**Visit note: bench assembler of small pumps and valves**

The customer wants a four-axis SCARA robot arm of 600 mm reach to take over hand stations. They run the machines and pay for repairs, so their fitters must be able to change any motor or amplifier with the arm still on its table. With other buyers we expect 800 a year.

What they need:
- Payload 5.5 kg with gripper, and short presses of 343 N (35 kgf) downwards.
- At least 180 mm of lift, with the tool face coming down to 200 mm above the table.
- 1 m/s in lift, 1,000 deg/s in roll, 6 m/s at the tool with the arm stretched, and a swing of 180 degrees.
- Return to a point within ±0.02 mm in the plane.
- If power fails, the load must not drop.

What it must fit:
- Table: four M12 threads on a 160 mm square. The table ends 300 mm behind the shoulder axis, and nothing fixed may overhang it. A duct runs 1,050 mm above it.
- Tool face to ISO 9409-1-50-4-M6. Their grippers clamp on a 61 mm round, so each arm needs an adapter, and a guarded 24 V air valve near the tool.
- Their controller stays: two IEEE 1394 ports and a two-channel stop. There is no cabinet for drives.
- 230 V single phase, 1,000 W, plus 24 V DC. Dry hall, IP20.
- Under 50 kg, for their hoist.

Works cost should be about €8,000. We are a machine builder with our own machining and assembly. Tooling for the whole product is capped at €80,000, and two fitters build each arm.

---

## What the press and the reach ask

- A 343 N press bends the elbow by 343 × 0.275 = 94 N m and the shoulder by 343 × 0.6 = 206 N m.
- Through a 20 mm lead it also twists the roll axis by 343 × 0.02 / 2π = 1.1 N m.
- Payload and quill, about 7 kg, hang on the lift with 69 N.
- One arc minute of play at the shoulder is 600 × 0.00029 = 0.17 mm at the tool. ±0.02 mm therefore rules out ordinary gears.

The links are 325 and 275 mm long. At 150 degrees of elbow the tool comes in to 163 mm from the shoulder.

## Where the lift, motors and amplifiers go

| Choice | Taken | Rejected, and why |
|---|---|---|
| Lift | A quill at the arm's end | Lifting the whole arm: with the payload about 22.5 kg, which at 1 m/s takes 221 W; a quill takes 69 W |
| Elbow motor | At the elbow | At the shoulder with a belt: it saves 1.35 × 0.325² = 0.14 kg m² beside the payload's 1.98, and puts belt stretch into the ±0.02 mm |
| Arm reducers | Strain wave | Planetary: see the arc minute above |
| Roll reduction | Two belt stages | One stage of 15:1 from 18 teeth needs a 260 mm wheel in a link 143 mm wide |
| Amplifiers | A 48 mm deep housing on the base's back | Under the foot, it would raise the lowest tool face from 177 to 225 mm, past the 200 allowed |

## Two swinging joints

Both joints use a 400 W servo motor and a hat-type strain-wave unit whose crossed-roller bearing carries the next link. The shoulder has size 32 at 80:1, the elbow size 25 at 50:1. Neither needs a separate main bearing.

Rubber pads on the tower meet the inner link at 106 degrees, one past its range. Buffers on a block let into the inner link meet the outer link at 151. At full speed one shoulder pad takes 130 J in 8 mm, or 16 kN on average; tower, dowels and table bolts have still to be tested for that.

## One shaft that lifts and turns

A hollow 20 mm ball screw spline does both jobs with two turning nuts. The spline nut is the lower one, nearest the tool. Turning it alone makes the quill climb, so the control turns both nuts together.

- **Lift:** a 100 W motor drives the screw nut by a 5 mm pitch belt, 20 to 30 teeth.
- **Roll:** the second 100 W motor goes through 18:72 and 18:68 teeth, 15.1:1. At 12.9 N m the last belt pulls 12.9 / 0.0325 = 397 N, which sets its 25 mm width.
- **Idler:** its pinion runs between two bearings. The upper one sits in a bridge that lifts off to change the belt.

Each belt has its own eccentric, so tightening one leaves the others alone.

| Axis | Needed | Available | Motor speed at full speed |
|---|---|---|---|
| Shoulder | about 190 N m: 5.7 kg m² (estimate) to 386 deg/s in 0.2 s | 1.27 × 80 × 0.75 = 76 N m rated, 228 peak | 5,150 rpm |
| Elbow | about 68 N m: 1.08 kg m² (estimate) to 720 deg/s in 0.2 s | 39 N m rated, 98 peak, held to the reducer's rating | 6,000 rpm |
| Lift | 69 N held, 343 N pressed | 0.32 × 1.5 × 0.9 × 2π / 0.02 = 136 N, taken as 135 rated, 400 peak | 4,950 rpm |
| Roll | 1.1 N m while pressing | 4.3 N m rated, 12.9 peak | 3,020 rpm |

## Leads across turning joints

The wrist's leads, 24 user wires, a fieldbus and five air tubes cross from a fixed cable arm to the outer link in one 42 mm conduit. It lands on the elbow's axis, so the elbow only twists it.

The elbow motor sits on the inner link, which the conduit passes by. Its two leads lie in a well round the shoulder axis like a clock spring. A swing of 105 degrees is spread over nearly two turns.

## Castings without dies

Six large pieces have deep rooms and many seats. Milling them from solid would defeat the €8,000, and six metal dies would break the tooling cap. Sand casting needs only patterns and core boxes. It asks for draft, cores that can be held, and stock on every seat.

| Pieces | Material | Process |
|---|---|---|
| Base, tower, inner and outer link, arm lid, amplifier chassis | A356 | sand-cast, milled |
| Motor flange, lift pulley, tool adapter | 6061-T6 | turned, then drilled or milled |
| Stop block, chassis rail, nut bracket, idler housing and bridge | 6061-T6 | milled |
| Lift pinion | 7075-T6 | turned, milled |
| Cable arm, link plate, shoulder cap, badges, user panels, pulley flanges | 5052-H32 | laser-cut |
| Floor plate, port panel, bearing retainer, valve box | DC01 | laser-cut; the box folded |
| Motor plates, valve box angle | S235 | laser-cut; the angle bent |
| Tool flange and its clamp | stainless 303 | turned; milled |
| Idler shaft | C45 | turned, seats ground |
| Wave washers, eccentrics, idler spacer | 11SMnPb30 | turned |
| Cable guide | acetal | turned, milled |
| Outer cover | ABS | injection-moulded |
| Display window | acrylic | laser-cut |
| Stop pads and buffers; cable inserts | NR; NBR | cut from sheet |
| Bumpers; seam strip | NBR; EPDM | die-cut |
| Arm trim | EPDM | pressed in a mould |
| Four circuit boards | FR4 | etched, assembled |

The cover gets the one injection mould, because its tall hood would thin badly if drawn from sheet. Motors, reducers, ball screw spline, belts, the 3GT pulleys, brake, valve and connectors are bought.

## Amplifiers on the back

Four power modules, the rectifier and a braking regulator bear on a 10 mm web with upright fins behind it. The chassis stands in a rail and is held by one screw. Its leads hang in loops, so it comes 200 mm off the base with everything plugged in.

Two stop relays each open both mains poles. The motors brake first, and the power drops 0.4 s later.

## Building and mending

1. Build the shoulder drive on the bench and lower it into the base.
2. Build the inner link with the elbow drive and set it on the shoulder bearing. Lay the coiled leads and close the well.
3. Add the outer link, the spline nut, the roll drive and then the lift drive with the quill.
4. Fit the harness and cover, then the tower, cable arm and lid, and last the chassis, adapter and valve box.

To change an arm motor, drain the reducer and take out the oil plug above it. A key through that hole reaches the screw on the motor's shaft. The shoulder's plug is under the arm lid, the elbow's under the conduit's panel. The shoulder motor leaves through the base's open back, the elbow motor downwards. The wrist motors are under the cover, which lifts along the conduit once the valve box and its angle are off. The quill must be down for this, or the cover's hood would meet the duct. A 5 mm pin resets the zero at shoulder and elbow.

## Against the brief

Two changes called for below are not yet in the model: it still has no roll brake, and the valve by the elbow in a box open on one side.

| Target | Verdict |
|---|---|
| Reach 600 mm | Met: 325 + 275 |
| Payload 5.5 kg | To be tested at full acceleration. The lift holds it with 69 of its 135 N |
| Press 343 N | To be tested. The lift gives 400 N, but only briefly; the reducer bearings' moment ratings must be confirmed |
| Lift 180 mm, down to 200 | Met: 210 mm, down to 177 |
| Speeds | By ratio 1.1 m/s, 1,200 deg/s and 7.5 m/s; to be tested under load. The elbow motor has no speed in reserve |
| Swing 180 degrees | Met: 210. With the elbow folded the outer link would meet the cable arm sooner, and the controller must prevent it |
| ±0.02 mm | To be tested |
| No drop without power | Missed. The brake holds 0.5 × 1.5 × 2π / 0.02 = 236 N, but the roll has no brake. Its shorted motor only slows the fall to a creep. Before release the roll needs a spring-applied brake too, of at least 0.5 × 1.5 × 18 / 68 = 0.2 N m to match the lift's. The lift belt passes 2 mm above the roll motor, so the brake must sit over that belt on a lengthened idler shaft. Between belt and nut bracket there are 21 mm, and a brake like the lift's takes 20, which leaves 1 for its carrier and the gaps. A flatter brake or a notched bracket has to be worked out; the brake's weight loads the elbow, and the drop is to be tested with it fitted |
| Table bolts | Met: four 14 mm holes on a 160 mm square |
| Tool face to ISO 9409-1-50-4-M6 | Met: threads and dowel hole fit, and the centring recess is the standard's 31.5 mm. One of 41.15 would leave a standard spigot 4.8 mm of play all round. The adapter's spigot is turned to match |
| Gripper adapter, guarded valve | Adapter met: 61 mm across. Valve missed: it sits by the elbow, not near the tool, and its sheet box is open on one side. The hose from valve to gripper is fitted on site. The valve must move to the outer link's nose, in a box closed all round; whether that clears the cable arm with the elbow folded, and how its air tube and lead run there from the user panel, have to be worked out |
| 300 mm behind the shoulder | Met: 234, without plugs. These have 300 − 212 = 88 mm from the port panel to the table's end, and must be chosen to fit with their leads' bends |
| 1,050 mm height | To be tested. The conduit stands at about 916 mm straight ahead and rises as the arm swings |
| Controller, no cabinet | No cabinet: met, with all amplifiers in the chassis. The two ports and the stop are there; work with their controller is to be tested |
| 230 V, 1,000 W; 24 V DC | The motors' shaft ratings add up to 1,000 W, so with losses all four at full load would draw more. The draw over a working cycle has to be worked out, the control must hold it to 1,000 W, and mains draw is to be tested. 24 V: met, by an inlet for 9 A where 4 A are drawn |
| IP20; chassis temperature | To be tested |
| Under 50 kg | Met: 42.3 kg |
| Repairs on the table | To be tested. The shoulder motor's screws need a long key from below |
| €8,000; €80,000 tooling | Not costed; parts, tooling and fitters' hours must be priced before release. Sand castings, laser-cut plates, stock pulleys and a single injection mould serve both |
| 800 a year, two fitters to an arm | Not shown: the hours per arm have to be timed on a first build |

design.py (build123d, millimetres) builds the pieces and their assembly, and ends with product, the parts list, where each made piece names the folder of its shop programs. Its other words: bodies: what moves as one, the first standing still; joins: how the copies of a body hold; joints: a tree, each at 0 in the pose drawn; couples: gears, screws, belts and cables; cables: drawn only; order: each copy with the way it comes from, and how far; show: about six seconds of the product at work; stands: false if it is held, hung or bolted down; mounted: what a wall, door or bench holds; yearly: how many are made in a year; spec: the ratings, loads, sizes and flows of such a product; drives: what moves each axis; tools: tool points with their payload; unit: two parts of one bought reducer or screw. Part 1 of 5:

FILE: design.py
"""Four-axis SCARA robot of 600 mm reach, with its amplifiers in the base."""

import math
from functools import cache

from build123d import *


CUT, KEEP = Mode.SUBTRACT, Mode.INTERSECT
CENTRE = [(0, 0)]
PITCH = {3: 0.5, 4: 0.7, 5: 0.8, 6: 1.0, 8: 1.25}
TAP_DRILL = {3: 2.5, 4: 3.3, 5: 4.2, 6: 5.0, 8: 6.8}
CLEAR = {3: 3.4, 4: 4.5, 5: 5.5, 6: 6.6, 8: 9}
HEAD = {3: 5.5, 4: 7, 5: 8.5, 6: 10, 8: 13}
HEX_KEY = {3: 2.5, 4: 3, 5: 4, 6: 5, 8: 6}
COUNTERBORE = {3: 6, 4: 7.5, 5: 9.5, 6: 11, 8: 14}
COUNTERSINK = 6.8  # for M3 heads, ISO 10642
LEAD_IN = 0.5
DOWEL_GRIP = 0.02  # holes that hold an m6 dowel are reamed so much under size
TOWER_DOWEL_SLIP, BRIDGE_DOWEL_SLIP = 0.05, 0.02  # and those that slide over a pair of them so much over size
ROOF_R = 3  # inside the castings


def tan(angle):
    return math.tan(math.radians(angle))


def polar(r, angle, centre=(0, 0)):
    return (centre[0] + r * math.cos(math.radians(angle)), centre[1] + r * math.sin(math.radians(angle)))


def bolt_circle(d, count, first=0, centre=(0, 0)):
    return [polar(d / 2, first + 360 * k / count, centre) for k in range(count)]


def both_sides(*points):
    return [(x, side * y) for x, y in points for side in (1, -1)]


def centre_distance(pitch, small, large, length):
    """Of two pulleys with these numbers of teeth, under a belt of this length."""
    step, distance = (large - small) * pitch / math.tau, length / 4
    for _ in range(20):
        lean = math.asin(step / distance)
        distance = (length - pitch * (small + large) / 2 - 2 * lean * step) / 2 / math.cos(lean)
    return distance


def pulley_d(pitch, teeth):
    """Outside diameter of a 3GT or an HTD 5M pulley."""
    return round(pitch * teeth / math.pi - {3: 0.76, 5: 1.14}[pitch], 2)


# ---------------------------------------------------------------- axes
INNER_LENGTH, OUTER_LENGTH = 325, 275
SHOULDER_RANGE, ELBOW_RANGE, ROLL_RANGE = 105, 150, 360
SHOULDER_TOUCH, SHOULDER_STOP = 106, 111  # where the link meets the pad, and where it would meet the tower
ELBOW_POSE = 150
TOOL_LOW, TOOL_Z, TOOL_HIGH, OVERTRAVEL = 177, 362, 387, 3  # heights of the tool face
J1_RATIO, J2_RATIO, LEAD = 80, 50, 20
ELBOW, QUILL = (-INNER_LENGTH, 0), (OUTER_LENGTH, 0)  # on the inner link, on the outer link
# Mastering: a 5 mm pin lines up two reamed holes, at the shoulder's zero and with the elbow at 150 degrees
# J3 is set with a gauge between the tool flange and the link's boss, J4 by the flange's dowel hole.
ZERO_PIN_D, ZERO_PIN_DEPTH, ZERO_PIN_WAY, SHOULDER_ZERO, ELBOW_ZERO_R = 5, 10, 6, (-56, 70), 62
ELBOW_ZERO = polar(ELBOW_ZERO_R, ELBOW_POSE - 180, ELBOW)

# ---------------------------------------------------------------- base
HALF_WIDTH, FOOT_FRONT, BASE_REAR, FOOT_T, FOOT_R, BASE_TOP = 100, 100, 186, 25, 15, 334
COLUMN_R, COLLAR_FRONT, WAIST_Z, COLLAR_Z, RECESS_X, BOX_X, RECESS_R = 66, 89, 231, 276, 87, 120, 26
COLLAR_BLEND, WAIST_BLEND = 10, 7
REAR_LIP, REAR_LIP_T, REAR_LIP_Z = 3, 3.5, (318, 328)  # the side walls reach over the chassis, and run out between these heights
BASE_WALL, BASE_FLOOR, LEDGE_Z, DECK_Z, DECK_X = 10, 20, 308, 322, 92
FOOT_SQUARE, FOOT_HOLE_D = 160, 14
# A flat land for each ISO 7089 M12 washer, milled from the side; one corner is cut off to clear the column
LAND_Z, LAND_HALF, LAND_CORNER, LAND_MILL = 24, 12.5, 7, 8
FOOT_HOLES = both_sides((-FOOT_SQUARE / 2, FOOT_SQUARE / 2), (FOOT_SQUARE / 2, FOOT_SQUARE / 2))
LOCATOR_D, LOCATOR_DEPTH, LOCATOR_HOLE, LOCATOR_SLOT = 8, 6, (-91, -50), ((-91, 45), (-91, 55))
FLOOR_RECESS_D, FLOOR_Z, FLOOR_D, FLOOR_T, FLOOR_OPENING_D = 176, 9, 172, 2, 108
FLOOR_RELIEF, FLOOR_RELIEF_DEPTH = (-60, 60, -92, 92, 10), 5
FLOOR_SCREWS = bolt_circle(158, 3, 60)
BATTERY_SCREWS = both_sides((-16, 16), (16, 16))
DECK_OPENING = (124, 164, -40, 40, 12)
RAIL_SCREWS, RAIL_HALF = [(y, 5) for y in (-50, 0, 50)], 66
LOCK_SCREW, REAR_THREAD = [(0, (DECK_Z + BASE_TOP) / 2)], {4: 11, 5: 13}

# ---------------------------------------------------------------- shoulder and elbow drives
# 400 W servo motor: 60 square, pilot 50, bolt circle 70, shaft 14
MOTOR_SIDE, MOTOR_CASE, MOTOR_LENGTH, MOTOR_EAR, MOTOR_PILOT, MOTOR_SHAFT, SEAL_LAND = 60, 66, 92, 8, 50, 14, 20
MOTOR_SCREWS, MOTOR_THREAD = bolt_circle(70, 4, 45), 9.5
MOTOR_DECK, PILOT_DEPTH, SPLINE_LIP = 14, 3.5, 3  # the wall between a motor and its reducer
SEAL_D, SEAL_T, SEAL_SEAT, SEAL_THROAT = 30, 7, 8, 24
HUB_Z, HUB_TOP, KEY_W, KEY_Z, KEY_LENGTH = 1, 23, 5, 4, 16  # above the circular spline's face
WAVE_WASHER_D, WAVE_WASHER_T = 24, 3
# Oil is changed by measure, 30 ml in the shoulder and 15 in the elbow. It runs out at a drain plug beside the motor. It goes in at a
# vented plug, through which a key reaches the wave generator's screw too, and sinks through the holes in the wave generator.
OIL_THREAD, OIL_PITCH, OIL_PLUG_D, OIL_PLUG_H, OIL_PLUG_LENGTH, OIL_WAY_D = 16, 1.5, 21, 4, 8, 25
DRAIN_R, DRAIN_ANGLE, DRAIN_M, DRAIN_THREAD, DRAIN_PLUG_D, DRAIN_PLUG_H, DRAIN_PLUG_LENGTH = 36.5, 105, 5, 8, 8, 3, 5
DRAIN, OIL_HOLES, OIL_HOLE_D = polar(DRAIN_R, DRAIN_ANGLE), bolt_circle(36, 4, 45), 5
SUMP_R, SUMP_WAY_D = 28, 3  # the elbow's drain lies outside its O-ring, and a slanted hole leads to it
ENCODER_SCREWS = bolt_circle(49, 2, -45)
WEEP, WEEP_D = polar(28.5, 195), 10  # a leaking seal drips from here, past the motor's flange
# Hat-type strain-wave units with crossed-roller bearing, sizes 32 and 25
J1_UNIT = dict(spline_d=110, ring_d=142, height=44, bore=83, spline_h=20, m=5, low_ring=86, top_ring=116,
               spline_screws=bolt_circle(100, 12), ring_screws=bolt_circle(132, 12, 15))
J2_UNIT = dict(spline_d=85, ring_d=110, height=37, bore=64, spline_h=17, m=4, low_ring=66, top_ring=88,
               spline_screws=bolt_circle(77, 12), ring_screws=bolt_circle(102, 12))
CORD, O_GROOVE, RING_SEAT, RING_PLAY = 1.5, 1.15, 5, 0.12
FLANGE_D, FLANGE_RIM, FLANGE_PILOT, FLANGE_LIP_D, FLANGE_SCREW_SEAT = 168, 10, 116, 118, 5.5
FLANGE_SCREWS = bolt_circle(154, 12, 15)
J1_Z = BASE_TOP
J1_TOP = J1_Z + J1_UNIT["height"]

# ---------------------------------------------------------------- inner link
LINK_Z, LINK_TOP, SHOULDER_R, ELBOW_R, LINK_EDGE_R = 338, 414, 80, 71, 4
LINK_WALL, LINK_SKIN, LINK_RIBS, LINK_RIB_Z = 5, 8, (-160, -245), 386
J2_Z = LINK_Z + MOTOR_LENGTH + MOTOR_DECK
J2_TOP = J2_Z + J2_UNIT["height"]
ELBOW_BOSS_D, MOTOR_POCKET_D, ELBOW_LAND_D, ELBOW_LAND_Z = 98, 86, 130.6, 413
# The elbow's stop: the outer link's side meets a buffer at 151 degrees, and the buffer takes 85 J by 155
BLOCK_NOSE, BLOCK_REAR, BLOCK_SPLAY, BLOCK_R, BLOCK_Z, BLOCK_TOP, BLOCK_PLAY = -160, -120, 33, 3, 409, 452, 0.1
BLOCK_SCREWS, BLOCK_THREAD = both_sides((-129, 9)), 20
BUFFER_FROM, BUFFER_LENGTH, BUFFER_H, BUFFER_T = 4.5, 38, 36, 15
HAUNCH = [(0, 56), (-60, 56), (-125, 60), (-165, 74), (-165, 90), (0, 90)]  # backs the wall where it meets the shoulder's pad
SPINE_HALF, SPINE_Z = 18, 382  # under the stop and the lifting thread
LIFTING_EYE, EYE_THREAD = (-100, 0), 16  # for an M8 eyebolt, DIN 580, over the centre of mass with the arm stretched
CABLE_WELL_D, CABLE_WELL_Z, RING_SCREW_Z = 112, 390, 406
SLOT_ANGLE, SLOT_REACH, SLOT_W = 150, 92, 18  # the way out of the well
CAP_D, CAP_HOLE_D, CAP_TAIL, CAP_TAIL_W, SHEET_T = 146, 92, 98, 34, 2
CAP_SCREWS = bolt_circle(132, 3)
PLATE_SCREWS = both_sides((-200, 68), (-80, 71))
SPARE_BOSSES = [(-389, 0), *both_sides((-INNER_LENGTH, 64))]
PLATE_TIP, PLATE_CORNER, PLATE_CLEAR_R = -226, -205, 78
BADGE_X, BADGE_Z, BADGE_LENGTH, BADGE_H, BADGE_T = -184, 380, 104, 36, 1
LINK_TAPER = math.degrees(math.asin((SHOULDER_R - ELBOW_R) / INNER_LENGTH))

# ---------------------------------------------------------------- tower and cable arm
TOWER_TOP, TOWER_NOSE_R, TOWER_CORNER_R, TOWER_EDGE_R, TOWER_WALL, TOWER_FRONT, TOWER_ROOF = 418, 80, 8, 12, 7, 28, 10
# The front faces lie along the link's sides at the stop, and the pads' faces where they first touch
TOWER_SPLAY, PAD_SPLAY = (angle - 90 - LINK_TAPER for angle in (SHOULDER_STOP, SHOULDER_TOUCH))
TOWER_SCREWS, TOWER_SCREW_Z = both_sides((106, 14), (170, 52)), 392
TOWER_DOWELS, TOWER_DOWEL_D, TOWER_DOWEL_DEPTH = both_sides((140, 74)), 12, 12  # they take the blow on the pads
TOWER_OPENING = (128, 166, -32, 32, 10)
# A pad of 90 Shore A takes 130 J in 8 mm. Most of its thickness lies in a cored pocket, which leaves it room to bulge
PAD_FROM, PAD_LENGTH, PAD_Z, PAD_H, PAD_T, PAD_PLAY, POCKET_FROM = 68, 48, 341, 46, 20, 3, 51
ARM_R, ARM_REAR, ARM_HALF, ARM_CORNER_R, ARM_T = 80, 170, 85, 18, 6
ARM_SCREWS, ARM_THREAD = both_sides((116, 46), (148, 46)), 12
LID_Z, LID_TOP, LID_WALL, LID_EDGE_R, TRIM_W, TRIM_H = TOWER_TOP + ARM_T, 482, 7, 7, 3, 8
LID_SCREWS, LID_SCREW_Z = both_sides((0, 66), (154, 69)), 454
CONDUIT_X, CONDUIT_D, FITTING_H = 92, 42, 40
# The elbow's two cables lie in the well like a clock spring, between a tie on the guide's hub and a clip under the link's rib
COIL_R, COIL_FROM, COIL_HELD, COIL_TURN, COIL_Z = (26, 50), 120, 45, 735, (395.5, 400.5)
BUSH, CABLE_HOLE_D, ARM_CLIP, LINK_CLIP = (20, 28), 32, (75, COIL_R[0]), (LINK_RIBS[0], 36)
# The guide hangs from the cable arm. Its neck leads the cables through the turning cap, and its brim keeps them off the cap's edge
GUIDE_HUB_D, GUIDE_Z, GUIDE_BRIM_D, GUIDE_BRIM, GUIDE_NECK_D = 46.5, 392.5, 105, (403, 408), CAP_HOLE_D - 4
GUIDE_SLOT, GUIDE_LEDGE, GUIDE_SCREWS = ((-4, 27), (16, 27), 18), 0.5, bolt_circle(72, 2)
COIL_TIE_ANGLE, COIL_TIE_SEAT, COIL_TIE_SEAT_D, COIL_TIE_HOLE_D = COIL_FROM + COIL_HELD, 411, 14, 3
CLIP_H, CLIP_CABLE_Z, CLIP_SCREW_Y, ELBOW_CABLES = 19, 12, 13, ((4, 5.5), (-4, 4.5))
ARM_CLIP_SCREW, LINK_CLIP_SCREW = ((x, y + CLIP_SCREW_Y) for x, y in (ARM_CLIP, LINK_CLIP))
TIES, TIE_W, TIE_T, TIE_TAIL = ((-262, 1), (-253, -1), (-244, 1)), 2.5, 1, 36  # in the elbow's pocket: x, and the side of the tail
# Status panel in the lid's top
STATUS_X, STATUS_BOARD, STATUS_Z = -28, (44, 70), 461
STATUS_SCREWS = both_sides((-17, 30), (17, 30))
WINDOW, WINDOW_SEAT = (STATUS_X - 11, STATUS_X + 11, -16, 16, 3.5), 3
LAMP, BUTTON = (12, 22), (12, -22)

# ---------------------------------------------------------------- user panel
PANEL_R, PANEL_FLAT, PANEL_T, PANEL_PLAY, CONDUIT_THREAD = 62, 36, 4, 1.3, 40
PANEL_SCREW_R, PANEL_SCREW_ANGLES = 54, (75, 135, 225, 285)
PANEL_SCREWS = [polar(PANEL_SCREW_R, a) for a in PANEL_SCREW_ANGLES]
SMALL_AIR, LARGE_AIR, BUS_SOCKET = [polar(39, a) for a in (88, 106, 124)], [polar(40, a) for a in (-56, -92)], [polar(40, 54)]
USER_SOCKET = (-37, 0)
# The lines in the conduit, each with its diameter; they are pressed into the inserts from the rim, with their plugs on
CONDUIT_BORE, INSERT_D, INSERT_Z, INSERT_T, INSERT_MOUTH = 34, 34.8, 8, 6, 0.6
LINES = {"user wires": 6, "air 3": 4, "air 5": 6, "brake": 3.5, "air 4": 6, "air 2": 4,
         "J3 motor": 5, "J3 encoder": 4.5, "fieldbus": 5, "J4 encoder": 4.5, "J4 motor": 5, "air 1": 4}
LANES = {name: (at, d) for (name, d), at in zip(LINES.items(), bolt_circle(27, len(LINES)))}

# ---------------------------------------------------------------- amplifier chassis
CHASSIS_SIDE = [(BASE_REAR, 9), (202, 10), (234, 39), (234, 380), (204, 402), (BASE_REAR, 406)]
CHASSIS_REAR, CHASSIS_HALF, CHASSIS_TAPER = 234, 95, 11
WEB_FRONT, WEB_REAR, CHEEK_Y, CHASSIS_ROOM = 199, 210.5, 77, (-85, 85, 26, 394, 10)
FINS, FIN_PITCH, FIN_T, FIN_Z = 8, 17.5, 5.5, 156
TONGUE_T, TONGUE_TOP, RAIL_T, RAIL_TOP, RAIL_R = 5, 20, 11, 16, 5
GROOVE_PLAY, FLARE_Z, FLARE, RAIL_END_PLAY = 0.2, 10.5, 30, 0.25  # the chassis goes in tilted, and the rail's ends centre it
PORT_PANEL, PORT_WINDOW, PORT_SEAT = (-70, 70, 42, 142, 6), (-59, 59, 53, 131, 9), 209
PORT_SCREWS = [(y, z) for y in (-64.5, 64.5) for z in (50, 134)]
# Sockets: cut-out width and height, flange length, distance of the two screws, depth (mains: IEC 60320 C14; D-sub: IEC 60807)
SOCKETS = dict(mains=(28, 20, 48, 40, 26), dc=(16, 12, 34, 26, 12), servo=(13, 8, 27, 21, 12),
               dsub9=(20.5, 11.5, 31, 25, 12), dsub26=(28.8, 11.5, 39.5, 33.3, 12), dsub25=(42.5, 11.5, 53, 47, 12))
DSUB_SLOPE, JACK_POST_AF, JACK_POST_H, JACK_POST_STUD, JACK_POST_THREAD = 10, 4.75, 5, 6, 2.85  # 4-40 UNC
PORTS = dict(mains=[(-30, 70)], dc=[(34, 70)], dsub9=[(-40, 97), (40, 97)], dsub26=[(0, 97)], servo=[(-20, 119), (20, 119)])
PORT_T, EARTH, EARTH_STAR, LUG_T = 3, [(5, 70)], (125, -30), 3  # the star point is on the base's floor
SHUNT_Z, SHUNT_SCREWS, SHUNT_SEAT = 363, [(-50, 0), (50, 0)], (-64, 64, 341, 385, 10.5)
POWER_BOARD, POWER_Z, POWER_STANDOFF = (160, 170), 230, 8
POWER_SCREWS = [(y, z) for y in (-74, 74) for z in (-79, 0, 79)]
MODULES, MODULE_SCREW, MODULE_ROW, MODULE_T = [(30, 26), (-30, 26), (-30, -22), (30, -22)], 19.7, 12.6, 5.4  # package SDIP-25L
POWER_PINS, POWER_PIN_D = (-20.7, -16, -11.3, -6.6, -0.1, 6.4, 11.1, 15.8, 20.5), 1.5  # along a module's outer row
RECTIFIER, RECTIFIER_LEADS, RECTIFIER_T = (0, 75), 20, 3.5  # package GBU, laid flat: its screw, and how far below it the leads rise
RECTIFIER_PINS, RECTIFIER_PIN_D = (-7.62, -2.54, 2.54, 7.62), 1.6
CONTROL_BOARD, CONTROL_Z, CONTROL_STANDOFF = (160, 104), 86, 40
MAINS_BOARD, MAINS_Z, MAINS_STANDOFF = (160, 64), 66, 20  # in front of the control board
MAINS_SCREWS = both_sides((-74, 26), (74, 26))
CONTROL_SCREWS = [(x, y + MAINS_Z - CONTROL_Z) for x, y in MAINS_SCREWS] + [(-74, 46), (74, 46)]
BOARD_T, WEB_SEAT = 1.6, 200.5
# Where the cables plug in, on each board
INLET_HEADER, SWITCHED_HEADER, RELAY_HEADER = (60, -15), (-62, -12), (0, 27)
MOTOR_HEADERS = [(x + math.copysign(25.5, x), y) for x, y in MODULES]
MAINS_HEADER, SHUNT_HEADER, DRIVE_HEADER = (0, 43), (49, 66), (0, -79)
ENCODER_HEADERS, BRAKE_HEADER, STATUS_HEADER, STOP_HEADER = [(x, 46) for x in (56, -56, -32, 32)], (-13, 46), (8, 46), (60, 24)
CUTOUT_HEADER = (44, 46)
RIBBON_HEADER, SERVO_HEADERS = (0, 24), [(66, -34), (66, -20)]  # these on the back of the control board
DISPLAY_HEADER, LAMP_HEADERS = (0, 30), [(16, 20), (16, -20)]

# ---------------------------------------------------------------- outer link and its cover
OUTER_R, OUTER_STRAIGHT, OUTER_ARC, NOSE, NOSE_R = 71.5, 75, 810, 319, 20
OUTER_Z, SEAM_Z, OUTER_DRAFT, STRIP_T = 418, 490, 4.5, 3
DRUM_R, UNDER_POCKET_X, TUB_X, TUB_FLOOR, OUTER_WALL, LIP_TOP = 61.5, 124, 128, 424, 8.6, 506
LUG_R, LUG_ANGLE = 57, 8  # the lug of the elbow's zero hole
LIP_PLAY, LIP_PAD = 1, 20  # the cover clears the cast lip, and bears on a pad at each screw
UNDER_RIB = 24
QUILL_BOSS_Z, QUILL_BOSS_D = 412, (55, 66)
DECK_SPOT_D, DECK_SPOT_Z = 118, SEAM_Z - 1.5
USER_HOLES = [(170, -46), (158, -29), (149, -30), (203, -44)]
NOSE_SCREWS, SIDE_THREAD = [(y, z) for y in (-17, 17) for z in (432, 470)], 10
COVER_WALL, COVER_DRAFT, COVER_EDGE_R, STEP_Z, STEP_X, CROWN, CROWN_FALL = 3, 2, 8, 568, 42, (59, 648), 6
HOOD_FOOT, HOOD_CROWN, HOOD_TOP, HOOD_EDGE_R, HOOD_BLEND = (197, 309, 33, 24), (203, 298, 22, 19), 860, 15, 2
COVER_SCREWS_X, COVER_SCREW_Z = (11, 30, 281), 500

# ---------------------------------------------------------------- lift and roll drives
# 100 W servo motor: 40 square, pilot 30, bolt circle 46, shaft 8
SMALL_SIDE, SMALL_CASE, SMALL_LENGTH, SMALL_EAR, SMALL_PILOT, SMALL_SHAFT, SMALL_REACH, SHAFT_FLAT = 40, 48, 68, 5, 30, 8, 25, 3.5
SMALL_SCREWS = bolt_circle(46, 2, 45)
# Ball screw spline 20 x 20 of the compact series: nut rings 48, flanges 64, six holes on 56
QUILL_D, QUILL_BORE, QUILL_TOP = 20, 14, 799
NUT_D, NUT_RING_D, NUT_RING_H, NUT_FLANGE_D, NUT_FLANGE_T = 38, 48, 21, 64, 6
NUT_SCREWS, PULLEY_SCREWS = bolt_circle(56, 6, 30), bolt_circle(30, 6)
SPLINE_SEAT, SPLINE_NUT, SCREW_SEAT, SCREW_NUT = 453, (425, 484), 572, (542, 587)
NUT_BOSS_X, PULLEY_ROOM_D, PULLEY_ROOM_Z = 245, 73, 478  # the nose's wall is milled clear of the roll pulley and its belt
# Belts: pitch, teeth of the small and of the large pulley, length, width. The lift's is HTD 5M, the roll's two are 3GT.
# At J4's peak the roll belt pulls 400 N of the 500 allowed, on 7 teeth, and the first belt 112 N of 180, on 6.
LIFT_BELT, ROLL_BELT, FIRST_BELT = (5, 20, 30, 500, 9), (3, 18, 68, 279, 25), (3, 18, 72, 252, 9)
LIFT_MOTOR = (OUTER_LENGTH - centre_distance(*LIFT_BELT[:4]), 0)
IDLER = (OUTER_LENGTH - centre_distance(*ROLL_BELT[:4]), 0)
ROLL_MOTOR = (IDLER[0] - centre_distance(*FIRST_BELT[:4]), 0)
GROOVE_R, GROOVE_DEPTH, TIP_R = 1.6, 2.16, 0.48  # the HTD 5M groove, with its rounded tips
RIM_T, NUT_PILOT, DISC_T = 2, 2, 1.5
FIRST_Z, FIRST_FACE, ROLL_Z, ROLL_FACE, LIFT_Z, LIFT_FACE = 436, 10, 486, 26.5, 529, 11  # the lower end of the teeth, and their width
STOCK_HUB_H, STOCK_HUB_WALL, STOCK_RIM_T = 8, 5.5, 1  # of the bought pulleys
# The idler's pulleys have slit clamp hubs, each given by its screw and its height. The pinion's holds 10 N m, three times the peak;
# the large pulley's is lower, and has a key DIN 6885 too.
CLAMP_HUB_D, HUB_SLIT, HUB_SCREW_X, HUB_SCREW_SEAT, PINION_HUB, PULLEY_HUB = 26, 1, 9, 4, (4, 10), (3, 7)
IDLER_KEY_W, IDLER_KEY_LENGTH, IDLER_KEY_Z, IDLER_KEYWAYS = 3, 14, 430, (1.8, 1.4)
SHELF_Y, SHELF_Z, PLATE_T, CARRIER_T = 38, 448, 4, 8
# The idler housing slides on the shelves and carries the roll motor's plate, so that each belt is set by itself
ROLL_OFFSET, CARRIER_TOP = ROLL_MOTOR[0] - IDLER[0], SHELF_Z + CARRIER_T
ROLL_PLATE, ROLL_SCREWS = (-20, 20, -34, 34, 5), both_sides((-13, 28), (13, 28))
CARRIER, CARRIER_FORK, IDLER_SCREWS = (-70, 9, -47, 47, 3), (-80, -30, -22, 22, 6), both_sides((-60, 42.5), (1, 42.5))
# The idler runs in a bearing on each side of its pinion: a 6000 in the housing locates it, and a 608 floats in the bridge.
# The belts' pull of 380 and 100 N puts 290 N on the 608, which then lasts 37,000 h at full speed.
IDLER_BEARINGS, BEARING_Z = ((10, 26, 8), (8, 22, 7)), (451, 514)  # bore, outside, width
(IDLER_D, BEARING_D, BEARING_W), (UPPER_BORE, UPPER_D, UPPER_W) = IDLER_BEARINGS
SEAT_PLAY, JOURNAL_GRIP = 0.01, 0.005  # H7 and k5: the outer rings slide in
SPACER_D, SPACER_BORE, SPACER_H = 14, 10.1, 5
IDLER_BODY, IDLER_TOP, RETAINER, RETAINER_SCREWS = (-22, 22, -17, 17, 6), BEARING_Z[0] + BEARING_W, (-22, 22, -16, 16, 6), bolt_circle(35, 2)
IDLER_POSTS = [(-17, 7, *sorted((side * IDLER_BODY[3], side * 33)), 3) for side in (1, -1)]
BRIDGE, BRIDGE_Z, BRIDGE_TOP, BRIDGE_FLOAT, BOSS_BLEND = (-17, 16, -33, 33, 5), BEARING_Z[1], 524, 1, 8.5
BRIDGE_SCREWS, BRIDGE_SCREW_Z, BRIDGE_THREAD = both_sides((-9, 25)), 518.5, 13
BRIDGE_DOWELS, BRIDGE_DOWEL_D, BRIDGE_DOWEL_DEPTH = both_sides((1.5, 25)), 4, 7
SLOT_TRAVEL, WASHER_T = 2, 0.8
LIFT_POSTS, LIFT_POST_TOP, LIFT_PLATE = both_sides((-25, 36), (19, 40)), 550, (-34, 28, -48, 48, 6)
# An eccentric bears on each sliding piece against its belt's pull; the places are those of the eccentrics' screws
ECCENTRIC_D, ECCENTRIC_H, ECCENTRIC_FLATS, ECCENTRIC_FLAT_H = 12, 14, 10, 5
LIFT_ECCENTRIC, IDLER_ECCENTRIC, ROLL_ECCENTRIC = (-9, -41), (-34, -42.5), (ROLL_PLATE[1] + ECCENTRIC_D / 2, 28)
BRAKE_SCREWS, BRAKE_Z, BRAKE_H, BRAKE_SQUARE = [polar(27, a) for a in (65, 180, 295)], 502, 20, 12
LIFT_HUB_D, LIFT_HUB_H, LIFT_STUB_D, LIFT_STUB_H = 22, 8, 15, 19
POST_X, POST_Y, POST_TOP = (224, 260), 31.5, 560
BRACKET_SCREWS, BRACKET_HOLE_D, BRACKET_R = both_sides((232, 38), (252, 38)), 6, 35  # the bracket floats until the quill has lined it up

# ---------------------------------------------------------------- tool flange: four M6 and a dowel on 50, as ISO 9409-1-50-4-M6
TOOL_D, TOOL_T, TOOL_HUB_D, TOOL_HUB_H, TOOL_RECESS_D, TOOL_RECESS, QUILL_SEAT = 63, 16, 44, 11, 31.5, 4, 7
TOOL_SCREWS, TOOL_THREAD, TOOL_DOWEL = bolt_circle(50, 4), 11, [polar(25, 45)]
CLAMP_GAP, CLAMP_SEAT, CLAMP_NOTCH, CLAMP_SCREW_Y = 0.5, 8, 11.5, 15.5
BUMPER_D, BUMPER_BORE, BUMPER_T, COLLAR_D, COLLAR_H = 38, 19.5, 8, 34, 14
ADAPTER_D, ADAPTER_H, ADAPTER_BORE, SPIGOT_H, NOTCH_W, NOTCH_DEPTH = 61, 21, 7, 3, 11.5, 14
TOOL_UNION_M, TOOL_UNION_STUD, TOOL_UNION_THREAD = 8, 6, 8  # M8 x 1, in the adapter's bore
ADAPTER_PINS, PIN_D, PIN_DEPTH = [polar(22, 135), polar(22, -45)], 6, 10
DOWEL_DEPTH, DOWEL_LENGTH = 8, 14  # the dowel that clocks the adapter on the flange

# ---------------------------------------------------------------- the user's valve box
BOX_LENGTH, BOX_HEIGHT, BOX_DEPTH, BOX_LOW, BOX_T, BOX_BEND_R = 146, 205, 95, 48, 1.5, 1.5
BOX_NOTCH, BOX_EAR, BOX_SHOULDER = (27, 180, 62), 12, 120
VENTS, VENT_PITCH, VENT_W, VENT_FROM, VENT_TO = 18, 7.4, 3.4, 6, 18
BOX_YAW, BOX_PITCH, BOX_ROLL, BOX_OFFSET, BOX_CORNER = 3, 3, 20, 33, (-77, 49)
# The angle's foot reaches round the conduit and the sockets to three of the user panel's standoffs
ANGLE_X, ANGLE_T, ANGLE_R, ANGLE_FOOT_R, ANGLE_FOOT_BORE, ANGLE_TOE, USER_PLUG_ROOM = (-62, -38), 8, 12, 76, 94, 33, (-45.5, 0, -28, 28, 3)
ANGLE_HEAD = [(-23, 50), (-23, 138), (-42, 138), (-67, 64)]  # the upright's outline above its neck
BOX_HOLES, CLINCH_HOLE_D = [(18, 14), (18, 42), (90, 14)], 5.4  # on the far wall
TIE_MOUNT, TIE_MOUNT_SIZE, BOX_TIE_TAIL = (27, 57), (13, 6), 55  # on the top wall
VALVE, VALVE_SIZE, VALVE_SCREW, VALVE_INLET = (124, 42), (34, 18, 70), 10, 22.5
ANGLE_TURN = BOX_YAW - (ELBOW_POSE - 180)  # of the angle on the user panel


# ================================================================ sketches and features
def outline(points, radii=0):
    """A polygon with rounded corners."""
    with BuildSketch() as sketch:
        Polygon(*points, align=None)
        for point, r in zip(points, radii if isinstance(radii, list) else [radii] * len(points)):
            if r:
                fillet(sketch.vertices().sort_by_distance((*point, 0))[0], r)
    return sketch.face()


def rect(x0, x1, y0, y1, r=0):
    return outline([(x0, y0), (x1, y0), (x1, y1), (x0, y1)], r)


def grown(box, by):
    x0, x1, y0, y1, r = box
    return (x0 - by, x1 + by, y0 - by, y1 + by, r + by)


def shifted(points, to):
    return [(x + to[0], y + to[1]) for x, y in points]


def disc(d, at=(0, 0)):
    return Face(Wire.make_circle(d / 2, Plane((*at, 0))))


def slot(a, b, width):
    with BuildSketch() as sketch:
        SlotCenterPoint(((a[0] + b[0]) / 2, (a[1] + b[1]) / 2), b, width)
    return sketch.face()


def two_circles(r0, r1, distance):
    """Two circles on the x axis and their common tangents."""
    angle, far, way = math.degrees(math.acos((r0 - r1) / distance)), (distance, 0), math.copysign(1, distance)
    with BuildSketch() as sketch:
        with BuildLine():
            ThreePointArc(polar(r0, angle), (-way * r0, 0), polar(r0, -angle))
            Line(polar(r0, -angle), polar(r1, -angle, far))
            ThreePointArc(polar(r1, -angle, far), (distance + way * r1, 0), polar(r1, angle, far))
            Line(polar(r1, angle, far), polar(r0, angle))
        make_face()
    return sketch.face()


def octagon(side, corner):
    a, b = side / 2, side / 2 - corner
    return outline([(a, b), (b, a), (-b, a), (-a, b), (-a, -b), (-b, -a), (b, -a), (a, -b)])


def hexagon(across):
    return outline(bolt_circle(across / math.cos(math.pi / 6), 6))


def prism(face, start, end, mode=Mode.ADD, plane=Plane.XY):
    """Extrudes a sketch from start to end along the plane's normal."""
    extrude(plane.offset(start).location * face, end - start, dir=plane.z_dir, mode=mode)


def drafted(face, start, end, draft):
    """A sketch extruded from z = start to end, narrowing by the draft angle."""
    solid = Solid.extrude_taper(face, face.normal_at() * abs(end - start), draft)
    if (solid.center().Z > 0) != (end > start):
        solid = solid.mirror(Plane.XY)
    return solid.moved(Pos(0, 0, start))


def turned(*profile, at=(0, 0), mode=Mode.ADD):
    """Revolves a half section of (diameter, z) points about an upright axis."""
    section = Face(Wire.make_polygon([(at[0] + d / 2, at[1], z) for d, z in profile]))
    revolve(section, Axis((*at, 0), (0, 0, 1)), mode=mode)


def rods(points, d, start, end, mode=Mode.ADD, plane=Plane.XY):
    with Locations(*[plane.location * Pos(x, y, (start + end) / 2) for x, y in points]):
        Cylinder(d / 2, abs(end - start), mode=mode)


def holes(points, d, start, end, plane=Plane.XY):
    rods(points, d, start, end, CUT, plane)


def tapped(points, m, start, end, plane=Plane.XY):
    """Blind tapped holes, drilled two pitches deeper."""
    holes(points, m, start, end, plane)
    holes(points, TAP_DRILL[m], start, end + math.copysign(2 * PITCH[m], end - start), plane)


def countersinks(points, z, way):
    """M3 countersinks in the face at z, into the metal along way."""
    for point in points:
        turned((0, z), (COUNTERSINK, z), (0, z + way * COUNTERSINK / 2), at=point, mode=CUT)


def seat(d, mouth, floor, at=(0, 0)):
    """A bored seat with a lead-in at its mouth."""
    inward = math.copysign(LEAD_IN, floor - mouth)
    turned((0, mouth), (d + 2 * LEAD_IN, mouth), (d, mouth + inward), (d, floor), (0, floor), at=at, mode=CUT)


def top_edges(part):
    return part.faces().sort_by(Axis.Z)[-1].outer_wire().edges()


# ================================================================ base
def d_plan(front, half, rear):
    """Round in front of the shoulder axis, square behind it."""
    with BuildSketch() as sketch:
        with BuildLine():
            EllipticalCenterArc((0, 0), front, half, start_angle=90, arc_size=180)
            Polyline((0, -half), (rear, -half), (rear, half), (0, half))
        make_face()
    return sketch.face()


def column(wall, bottom, top, rear):
    """The waisted column with its collar and the box behind it; with a wall, the room inside."""
    r, half, rise = COLUMN_R - wall, HALF_WIDTH - wall, wall / 3
    with BuildPart() as part:
        prism(d_plan(r, r, 1), bottom, WAIST_Z + rise)
        loft([Pos(0, 0, WAIST_Z + rise) * d_plan(r, r, 1), Pos(0, 0, COLLAR_Z + rise) * d_plan(COLLAR_FRONT - wall, half, 1)], ruled=True)
        prism(d_plan(COLLAR_FRONT - wall, half, 1), COLLAR_Z + rise, top)
        with BuildPart() as box:
            prism(rect(0, rear, -half, half), bottom, top)
            floor = outline([(-9, -20), (RECESS_X + rise, -20), (RECESS_X + rise, WAIST_Z + rise), (-9, WAIST_Z + rise)], [0, 0, 4, 0])
            mouth = outline([(-9, -20), (BOX_X + rise, -20), (BOX_X + rise, COLLAR_Z + rise), (-9, COLLAR_Z + rise)], [0, 0, RECESS_R, 0])
            for side in (1, -1):
                loft([Plane.XZ.offset(side * r) * floor, Plane.XZ.offset(side * half) * mouth], ruled=True, mode=CUT)
    return part.part


def recess_edges(part, x, y, z):
    """The edge that runs round the column at z, and down both sides at x."""
    def on_it(edge):
        ends = [edge @ 0, edge @ 0.5, edge @ 1]
        beside = all(abs(abs(p.Y) - y) < 0.01 and x - RECESS_R - 0.01 < p.X < x + 0.01 for p in ends)
        return all(abs(p.Z - z) < 0.01 for p in ends) or beside and BASE_FLOOR + 1 < ends[1].Z < z
    return part.edges().filter_by(on_it)


def base_skin(stock=0):
    """The casting's outside. It parts on y = 0, so the foot has draft toward both sides."""
    rear, crown = BASE_REAR + stock, HALF_WIDTH * tan(1.1)
    with BuildPart() as upper:
        add(column(0, BASE_FLOOR, BASE_TOP + stock, rear))
        fillet(recess_edges(upper, BOX_X, HALF_WIDTH, COLLAR_Z), COLLAR_BLEND)
        fillet(recess_edges(upper, RECESS_X, COLUMN_R, WAIST_Z), WAIST_BLEND)
    with BuildPart() as part:
        plan = [(-FOOT_FRONT + crown, -HALF_WIDTH), (rear, -HALF_WIDTH), (rear, HALF_WIDTH), (-FOOT_FRONT + crown, HALF_WIDTH), (-FOOT_FRONT, 0)]
        prism(outline(plan, [FOOT_R, 0, 0, FOOT_R, 0]), -stock, FOOT_T + crown)
        roof = [(-HALF_WIDTH, FOOT_T), (0, FOOT_T + crown), (HALF_WIDTH, FOOT_T), (HALF_WIDTH, 40), (-HALF_WIDTH, 40)]
        prism(outline(roof), -FOOT_FRONT, rear, CUT, Plane.YZ)
        add(upper.part)
    return part.part


def rear_lips():
    side = [(BASE_REAR, 0), (BASE_REAR + REAR_LIP, 0), (BASE_REAR + REAR_LIP, REAR_LIP_Z[0]), (BASE_REAR, REAR_LIP_Z[1])]
    with BuildPart() as part:
        for way in (1, -1):
            prism(outline(side), way * (HALF_WIDTH - REAR_LIP_T), way * HALF_WIDTH, plane=Plane.XZ)
    return part.part


def base_room(rear=BASE_REAR + 1):
    """The cored room, open to the rear."""
    with BuildPart() as part:
        add(column(BASE_WALL, BASE_FLOOR, DECK_Z, rear))
        prism(rect(-HALF_WIDTH, DECK_X, -HALF_WIDTH, HALF_WIDTH), LEDGE_Z, BASE_TOP, CUT)
        for z in (BASE_FLOOR, LEDGE_Z, DECK_Z):
            level = part.edges().filter_by(Plane.XY).filter_by_position(Axis.Z, z - 0.1, z + 0.1)
            fillet([edge for edge in level if edge.center().X < BASE_REAR and not edge.is_interior], ROOF_R)
    return part.part


def bolt_land(x, y):
    """Its edge as (x, y) points, from the foot's side round to the side again."""
    side, inner = math.copysign(1, y), abs(y) - LAND_HALF
    corners = [(-LAND_HALF, HALF_WIDTH + 2), (-LAND_HALF, inner), (LAND_HALF - LAND_CORNER, inner), (LAND_HALF, inner + LAND_CORNER), (LAND_HALF, HALF_WIDTH + 2)]
    return [(x + dx, side * out) for dx, out in corners]


def make_base():
    with BuildPart() as part:
        add([base_skin(), rear_lips()])
        add(base_room(), mode=CUT)
        holes(CENTRE, FLOOR_OPENING_D, 0, BASE_FLOOR + 1)
        # Underside
        holes(CENTRE, FLOOR_RECESS_D, 0, FLOOR_Z)
        prism(rect(*FLOOR_RELIEF), 0, FLOOR_RELIEF_DEPTH, CUT)
        holes(FOOT_HOLES, FOOT_HOLE_D, 0, FOOT_T + 3)
        for at in FOOT_HOLES:
            (x0, _), _, *far_side = bolt_land(*at)
            z = LAND_Z + LAND_MILL / 2
            loft([Plane.XZ.offset(-y) * slot((x0, z), (x1, z), LAND_MILL) for x1, y in far_side], ruled=True, mode=CUT)
        holes([LOCATOR_HOLE], LOCATOR_D, 0, LOCATOR_DEPTH)
        prism(slot(*LOCATOR_SLOT, LOCATOR_D), 0, LOCATOR_DEPTH, CUT)
        tapped(FLOOR_SCREWS, 4, FLOOR_Z, FLOOR_Z + 10)
        # Top: the seat of the motor flange, and the way for the harness
        holes(CENTRE, FLANGE_D + 1, BASE_TOP, BASE_TOP - FLANGE_RIM)
        seat(FLANGE_PILOT, BASE_TOP - FLANGE_RIM, LEDGE_Z)
        tapped(FLANGE_SCREWS, 5, BASE_TOP - FLANGE_RIM, LEDGE_Z + 3)
        prism(rect(*DECK_OPENING), DECK_Z, BASE_TOP, CUT)
        holes(TOWER_SCREWS, 8, DECK_Z, BASE_TOP)
        holes(TOWER_DOWELS, TOWER_DOWEL_D + TOWER_DOWEL_SLIP, DECK_Z, BASE_TOP)
        holes([SHOULDER_ZERO], ZERO_PIN_D, BASE_TOP, BASE_TOP - ZERO_PIN_DEPTH)
        tapped([EARTH_STAR], 4, BASE_FLOOR, BASE_FLOOR - 9)
        # Rear: the chassis rail and the lock screw
        tapped(RAIL_SCREWS, 4, BASE_REAR, BASE_REAR - REAR_THREAD[4], Plane.YZ)
        tapped(LOCK_SCREW, 5, BASE_REAR, BASE_REAR - REAR_THREAD[5], Plane.YZ)
    return part.part


def make_floor_plate():
    with BuildPart() as part:
        prism(disc(FLOOR_D), 0, FLOOR_T)
        holes(FLOOR_SCREWS + BATTERY_SCREWS, CLEAR[4], 0, FLOOR_T)
    return part.part


def make_battery():
    with BuildPart() as part:
        prism(rect(-22, 22, -30, 30, 4), 0, 9)
        rods([(-9, 17), (9, 17)], 17, -26, 26, plane=Plane.XZ)
        holes(BATTERY_SCREWS, 4, 0, 8)
    return part.part


def motor_mount(z, at=(0, 0)):
    """Pilot, weep, seal seat and screw holes for a 400 W motor under a reducer whose face is at z."""
    seat(MOTOR_PILOT, z - MOTOR_DECK, z - MOTOR_DECK + PILOT_DEPTH, at)
    holes(shifted([WEEP], at), WEEP_D, z - MOTOR_DECK, z - MOTOR_DECK + PILOT_DEPTH)
    seat(SEAL_D, z, z - SEAL_SEAT, at)
    holes([at], SEAL_THROAT, z - MOTOR_DECK, z)
    tapped(shifted(MOTOR_SCREWS, at), 5, z - MOTOR_DECK, z - MOTOR_DECK + MOTOR_THREAD)


def make_motor_flange():
    """Carries the J1 motor and reducer; z = 0 is the reducer's face."""
    pilot = FLANGE_PILOT - RING_PLAY
    with BuildPart() as part:
        turned((0, -MOTOR_DECK), (pilot - 1, -MOTOR_DECK), (pilot, -MOTOR_DECK + LEAD_IN), (pilot, -FLANGE_RIM), (FLANGE_D, -FLANGE_RIM),
               (FLANGE_D, 0), (FLANGE_LIP_D, 0), (FLANGE_LIP_D, SPLINE_LIP), (0, SPLINE_LIP))
        seat(J1_UNIT["spline_d"], SPLINE_LIP, 0)
        motor_mount(0)
        holes([DRAIN], DRAIN_M, -MOTOR_DECK, 0)
        holes(J1_UNIT["spline_screws"], CLEAR[5], -MOTOR_DECK, 0)
        holes(FLANGE_SCREWS, CLEAR[5], -FLANGE_RIM, 0)
        holes(FLANGE_SCREWS, COUNTERBORE[5], -FLANGE_SCREW_SEAT, 0)
    return part.part


# ================================================================ motors and reducers
# Width and height of a plug's nose: neither kind enters the other's socket
MOTOR_NOSE, ENCODER_NOSE, PLUG_KEY, PLUG_WALL, PLUG_DEPTH, PLUG_LENGTH = (10, 6), (8, 8), 1.5, 2, 5, 10
PLUG_GRIP = 1.005  # the nose is a little larger than its socket
ARM_SOCKET_Z, WRIST_SOCKET_Z = (-52, -78), (-38, -57)  # of motor and encoder


def plug_nose(nose):
    """One corner is the key."""
    x, y = nose[0] / 2, nose[1] / 2
    return outline([(-x, -y), (x, -y), (x, y - PLUG_KEY), (x - PLUG_KEY, y), (-x, y)])


def plug_body(nose, r=0):
    x, y = nose[0] / 2 + PLUG_WALL, nose[1] / 2 + PLUG_WALL
    return rect(-x, x, -y, y, r)


def motor_socket(nose, side, z):
    """A keyed socket on the motor's +x side."""
    prism(Pos(0, z) * plug_body(nose), side / 2 - 3, side / 2 + PLUG_DEPTH, plane=Plane.YZ)
    prism(Pos(0, z) * plug_nose(nose), side / 2, side / 2 + PLUG_DEPTH, CUT, Plane.YZ)


def make_plug(nose):
    with BuildPart() as part:
        prism(plug_nose(nose).scale(PLUG_GRIP), -PLUG_DEPTH, 0)
        prism(plug_body(nose, PLUG_WALL), 0, PLUG_LENGTH)
    return part.part


def make_arm_motor():
    """z = 0 is the flange's face, and the shaft points up."""
    with BuildPart() as part:
        prism(octagon(MOTOR_SIDE, 4), -MOTOR_EAR, 0)
        prism(octagon(MOTOR_SIDE, 17.5), -MOTOR_CASE, -MOTOR_EAR)
        rods(CENTRE, MOTOR_PILOT - 0.02, 0, 3)
        turned((0, 3), (SEAL_LAND + 0.06, 3), (SEAL_LAND + 0.06, -12), (34, -12), (34, -56), (12.06, -56), (12.06, -MOTOR_CASE), (0, -MOTOR_CASE), mode=CUT)
        holes(MOTOR_SCREWS, CLEAR[5], -MOTOR_EAR, 0)
        motor_socket(MOTOR_NOSE, MOTOR_SIDE, ARM_SOCKET_Z[0])
    return part.part


def make_arm_encoder():
    with BuildPart() as part:
        prism(octagon(MOTOR_SIDE - 2, 16.5), -MOTOR_LENGTH, -MOTOR_CASE)
        chamfer(part.edges().group_by(Axis.Z)[0], 1.5)
        holes(CENTRE, 38, -MOTOR_CASE, -MOTOR_CASE - 14)
        # The heads of the cap's two screws, each in its recess
        holes(ENCODER_SCREWS, HEAD[3] + 1, -MOTOR_LENGTH, 4 - MOTOR_LENGTH)
        rods(ENCODER_SCREWS, HEAD[3], 1 - MOTOR_LENGTH, 4 - MOTOR_LENGTH)
        for at in ENCODER_SCREWS:
            prism(Pos(*at) * hexagon(HEX_KEY[3]), -MOTOR_LENGTH, 3 - MOTOR_LENGTH, CUT)
        motor_socket(ENCODER_NOSE, MOTOR_SIDE - 2, ARM_SOCKET_Z[1])
    return part.part


def key_plan(width=KEY_W):
    z = MOTOR_DECK + KEY_Z
    return slot((0, z + KEY_W / 2), (0, z + KEY_LENGTH - KEY_W / 2), width)

def make_arm_rotor():
    shoulder, end = MOTOR_DECK + HUB_Z, MOTOR_DECK + HUB_TOP - 1
    with BuildPart() as part:
        turned((0, end), (MOTOR_SHAFT - 1, end), (MOTOR_SHAFT - 0.02, end - LEAD_IN), (MOTOR_SHAFT - 0.02, shoulder), (SEAL_LAND, shoulder), (SEAL_LAND, -12.1),
               (33, -12.1), (33, -55.9), (12, -55.9), (12, -72), (34, -72), (34, -74), (0, -74))
        prism(key_plan(KEY_W - 0.02), MOTOR_SHAFT / 2 - 3, MOTOR_SHAFT, CUT, Plane.YZ)  # P9
        holes(CENTRE, 5, end, end - 12)
    return part.part


def make_key():
    with BuildPart() as part:
        prism(key_plan(), MOTOR_SHAFT / 2 - 3, MOTOR_SHAFT / 2 + 2, plane=Plane.YZ)
    return part.part


def race(unit, play):
    """The V of the crossed-roller race, from below, as (diameter, z)."""
    d, z = unit["spline_d"] + 3 + play, (unit["spline_h"] + unit["height"] - 2) / 2
    return [(d, z - 3), (d + 6, z), (d, z + 3)]


def o_ring_groove(bore, z, way):
    turned((bore - 0.6, z), (bore + 3.6, z), (bore + 3.6, z + way * O_GROOVE), (bore - 0.6, z + way * O_GROOVE), mode=CUT)


def make_circular_spline(unit):
    """With the inner ring of the output bearing."""
    d, h, top = unit["spline_d"] - 0.02, unit["spline_h"], unit["height"] - 4
    with BuildPart() as part:
        turned((unit["bore"], 0), (d - 1, 0), (d, LEAD_IN), (d, h), (d + 3.02, h), *race(unit, 0), (d + 3.02, top), (unit["bore"] + 2, top),
               (unit["bore"] + 2, h), (unit["bore"], h))
        o_ring_groove(unit["low_ring"], 0, 1)
        holes(unit["spline_screws"], unit["m"], 0, h + 2)
    return part.part


def make_flexspline(unit):
    """The thin toothed sleeve, its brim, and the outer ring of the output bearing."""
    d, top, sleeve, inner = unit["ring_d"] - 0.02, unit["height"], unit["bore"] - 0.2, unit["spline_d"] + 3.1
    with BuildPart() as part:
        turned((sleeve - 2, 2), (sleeve, 2), (sleeve, top - 3), (inner, top - 3), *race(unit, 0.1)[::-1], (inner, unit["spline_h"] + 2),
               (d, unit["spline_h"] + 2), (d, top - LEAD_IN), (d - 1, top), (sleeve - 2, top))
        o_ring_groove(unit["top_ring"], top, -1)
        holes(unit["ring_screws"], unit["m"], unit["spline_h"] + 2, top)
    return part.part


def wave_cam(d):
    with BuildSketch() as sketch:
        Ellipse(d / 2 - 8, d / 2 - 10)
    return sketch.face()


def make_wave_generator(unit):
    d, top = unit["bore"] - 2.3, unit["spline_h"] - 3
    with BuildPart() as part:
        rods(CENTRE, d, 3, top)
        prism(wave_cam(d), top, top + 2)
        rods(CENTRE, 28, HUB_Z, HUB_TOP)
        holes(CENTRE, MOTOR_SHAFT, 0, HUB_TOP)
        holes(OIL_HOLES, OIL_HOLE_D, 0, HUB_TOP)
        prism(rect(0, MOTOR_SHAFT / 2 + 2.3, -KEY_W / 2, KEY_W / 2), 0, HUB_TOP, CUT)
    return part.part


def make_ring(outside, bore, height):
    """Washers, spacers, sleeves and bumpers."""
    with BuildPart() as part:
        rods(CENTRE, outside, 0, height)
        holes(CENTRE, bore, 0, height)
    return part.part


def make_wave_washer():
    """The plain washer that holds a wave generator on its shaft."""
    return make_ring(WAVE_WASHER_D, CLEAR[5], WAVE_WASHER_T)


def make_shaft_seal():
    d = SEAL_D + 0.2  # its rubber jacket is oversize
    with BuildPart() as part:
        turned((SEAL_LAND, 0), (d, 0), (d, SEAL_T), (SEAL_D - 3, SEAL_T), (SEAL_D - 3, 2), (SEAL_LAND + 3, 2), (SEAL_LAND + 3, SEAL_T - 1), (SEAL_LAND, SEAL_T - 1))
    return part.part


def make_o_ring(bore):
    with BuildPart() as part:
        Torus((bore + CORD) / 2, CORD / 2)
    return part.part


def make_oil_plug():
    """z = 0 is its sealing face."""
    with BuildPart() as part:
        rods(CENTRE, OIL_THREAD, -OIL_PLUG_LENGTH, 0)
        rods(CENTRE, OIL_PLUG_D, 0, OIL_PLUG_H)
        prism(hexagon(8), -3, OIL_PLUG_H, CUT)
    return part.part


def make_drain_plug():
    """z = 0 is its sealing face."""
    with BuildPart() as part:
        rods(CENTRE, DRAIN_M, -DRAIN_PLUG_LENGTH, 0)
        rods(CENTRE, DRAIN_PLUG_D, 0, DRAIN_PLUG_H)
        prism(hexagon(3), 0, DRAIN_PLUG_H, CUT)
    return part.part


# ================================================================ inner link
def link_plan(inset):
    return two_circles(SHOULDER_R - inset, ELBOW_R - inset, -INNER_LENGTH)


def cap_plan(grow=0):
    with BuildSketch() as sketch:
        Circle(CAP_D / 2 + grow)
        add(rect(-CAP_TAIL - grow, 0, -CAP_TAIL_W / 2 - grow, CAP_TAIL_W / 2 + grow, 10 + grow))
        fillet(sketch.vertices().filter_by(lambda v: abs(math.hypot(v.X, v.Y) - CAP_D / 2 - grow) < 0.01 and v.X < 0), 6 - grow)
    return Rot(0, 0, SLOT_ANGLE - 180) * sketch.face()


def cable_slot():
    return slot(polar(COIL_R[1] - 5, SLOT_ANGLE), polar(SLOT_REACH - SLOT_W / 2, SLOT_ANGLE), SLOT_W)


def block_plan(grow=0):
    nose, rear = BLOCK_NOSE - grow / math.sin(math.radians(BLOCK_SPLAY)), BLOCK_REAR + grow
    return outline([(nose, 0), *both_sides((rear, (nose - rear) * tan(BLOCK_SPLAY)))], BLOCK_R + grow)


def link_cavity(stock):
    """The open underside between the shoulder drum and the elbow, with its ribs and screw bosses."""
    roof = LINK_TOP - LINK_SKIN
    bosses = [slot((x, y), (x, y * 1.3) if y else (x - 20, y), 14) for x, y in PLATE_SCREWS[:2] + SPARE_BOSSES]
    bosses += [outline([(x, side * y) for x, y in HAUNCH]) for side in (1, -1)]
    with BuildPart() as part:
        add(drafted(link_plan(LINK_WALL), LINK_Z, roof, 1.5))
        fillet(top_edges(part), ROOF_R)
        add([drafted(face, roof, LINK_Z, 1.5) for face in [disc(2 * SHOULDER_R + 3), *bosses]], mode=CUT)
        for x in LINK_RIBS:
            add(drafted(rect(x - 3.5, x + 3.5, -90, 90), roof, LINK_RIB_Z, 2), mode=CUT)
        add(drafted(disc(13, LINK_CLIP_SCREW), roof, LINK_RIB_Z, 2), mode=CUT)
        add(drafted(rect(LINK_RIBS[0] - 6, -SHOULDER_R + 15, -SPINE_HALF, SPINE_HALF, 8), roof, SPINE_Z, 2), mode=CUT)
        add(drafted(disc(MOTOR_POCKET_D - 2 * stock, ELBOW), roof - 1, J2_Z - MOTOR_DECK - stock, 1.5 if stock else 0))
    return part.part


def link_drum():
    """The room round the shoulder's reducer."""
    with BuildPart() as part:
        add(drafted(disc(2 * (SHOULDER_R - LINK_WALL)), LINK_Z, J1_TOP - RING_SEAT, 1.5))
        fillet(top_edges(part), ROOF_R)
    return part.part


def sump_way():
    """Along z from just above the floor of the elbow's oil room, and its length to the drain."""
    mouth = Vector(*polar(SUMP_R, DRAIN_ANGLE, ELBOW), J2_Z)
    run = Vector(*polar(DRAIN_R, DRAIN_ANGLE, ELBOW), J2_Z - MOTOR_DECK + DRAIN_THREAD - 0.5) - mouth
    return Plane(mouth, z_dir=run).offset(-SUMP_WAY_D), run.length + SUMP_WAY_D


def link_casting(stock=0):
    """As cast; it parts at its lower rim."""
    roof, boss_top = LINK_TOP - LINK_SKIN, J2_Z + SPLINE_LIP + stock
    with BuildPart() as part:
        add(drafted(link_plan(0), LINK_Z, LINK_TOP, 1))
        fillet(top_edges(part), LINK_EDGE_R)
        add(drafted(disc(ELBOW_BOSS_D + 3 * stock, ELBOW), roof, boss_top, 1.2 if stock else 0))
        add([link_cavity(stock), link_drum()], mode=CUT)
        add(drafted(disc(CABLE_WELL_D - 4), LINK_TOP, CABLE_WELL_Z + stock, 2), mode=CUT)
    return part.part


def make_inner_link():
    boss_top, face, (sump_plane, sump_length) = J2_Z + SPLINE_LIP, J2_Z - MOTOR_DECK, sump_way()
    with BuildPart() as part:
        add(link_casting())
        # Shoulder
        seat(J1_UNIT["ring_d"] + RING_PLAY, J1_TOP - RING_SEAT, J1_TOP)
        holes(J1_UNIT["ring_screws"], CLEAR[5], J1_TOP, LINK_TOP)
        holes(J1_UNIT["ring_screws"], COUNTERBORE[5], RING_SCREW_Z, LINK_TOP)
        prism(cap_plan(0.5), LINK_TOP - SHEET_T, LINK_TOP, CUT)
        prism(cable_slot(), CABLE_WELL_Z, LINK_TOP, CUT)
        tapped(CAP_SCREWS, 3, LINK_TOP - SHEET_T, LINK_TOP - SHEET_T - 8)
        holes(CENTRE, CABLE_WELL_D, CABLE_WELL_Z, LINK_TOP)
        holes(CENTRE, OIL_THREAD, J1_TOP, CABLE_WELL_Z)
        holes([SHOULDER_ZERO], ZERO_PIN_WAY, LINK_Z + 2 * ZERO_PIN_DEPTH, LINK_TOP)
        holes([SHOULDER_ZERO], ZERO_PIN_D, LINK_Z, LINK_TOP)
        # The elbow's stop, and the lifting eye
        prism(block_plan(BLOCK_PLAY), BLOCK_Z, LINK_TOP, CUT)
        tapped(BLOCK_SCREWS, 8, BLOCK_Z, BLOCK_Z - BLOCK_THREAD)
        tapped([LIFTING_EYE], 8, LINK_TOP, LINK_TOP - EYE_THREAD)
        # Elbow
        turned((ELBOW_BOSS_D, ELBOW_LAND_Z), (ELBOW_LAND_D, ELBOW_LAND_Z), (ELBOW_LAND_D, LINK_TOP), (ELBOW_BOSS_D, LINK_TOP), at=ELBOW, mode=CUT)
        seat(J2_UNIT["spline_d"], boss_top, J2_Z, ELBOW)
        motor_mount(J2_Z, ELBOW)
        tapped(shifted([DRAIN], ELBOW), DRAIN_M, face, face + DRAIN_THREAD)
        holes(CENTRE, SUMP_WAY_D, 0, sump_length, sump_plane)
        holes(shifted(J2_UNIT["spline_screws"], ELBOW), CLEAR[4], face, J2_Z)
        holes(shifted(J2_UNIT["spline_screws"], ELBOW), COUNTERBORE[4], face, face + 4.5)
        holes([ELBOW_ZERO], ZERO_PIN_D, LINK_TOP - LINK_SKIN, LINK_TOP)
        tapped(PLATE_SCREWS + SPARE_BOSSES, 3, LINK_Z, LINK_Z + 8)
        tapped([LINK_CLIP_SCREW], 4, LINK_RIB_Z, LINK_RIB_Z + 8)
    return part.part


def make_stop_block():
    with BuildPart() as part:
        prism(block_plan(), BLOCK_Z, BLOCK_TOP)
        holes(BLOCK_SCREWS, CLEAR[8], BLOCK_Z, BLOCK_TOP)
    return part.part


def make_stop_buffer():
    with BuildPart() as part:
        prism(rect(-BUFFER_LENGTH / 2, BUFFER_LENGTH / 2, -BUFFER_H / 2, BUFFER_H / 2, 2), 0, BUFFER_T)
    return part.part
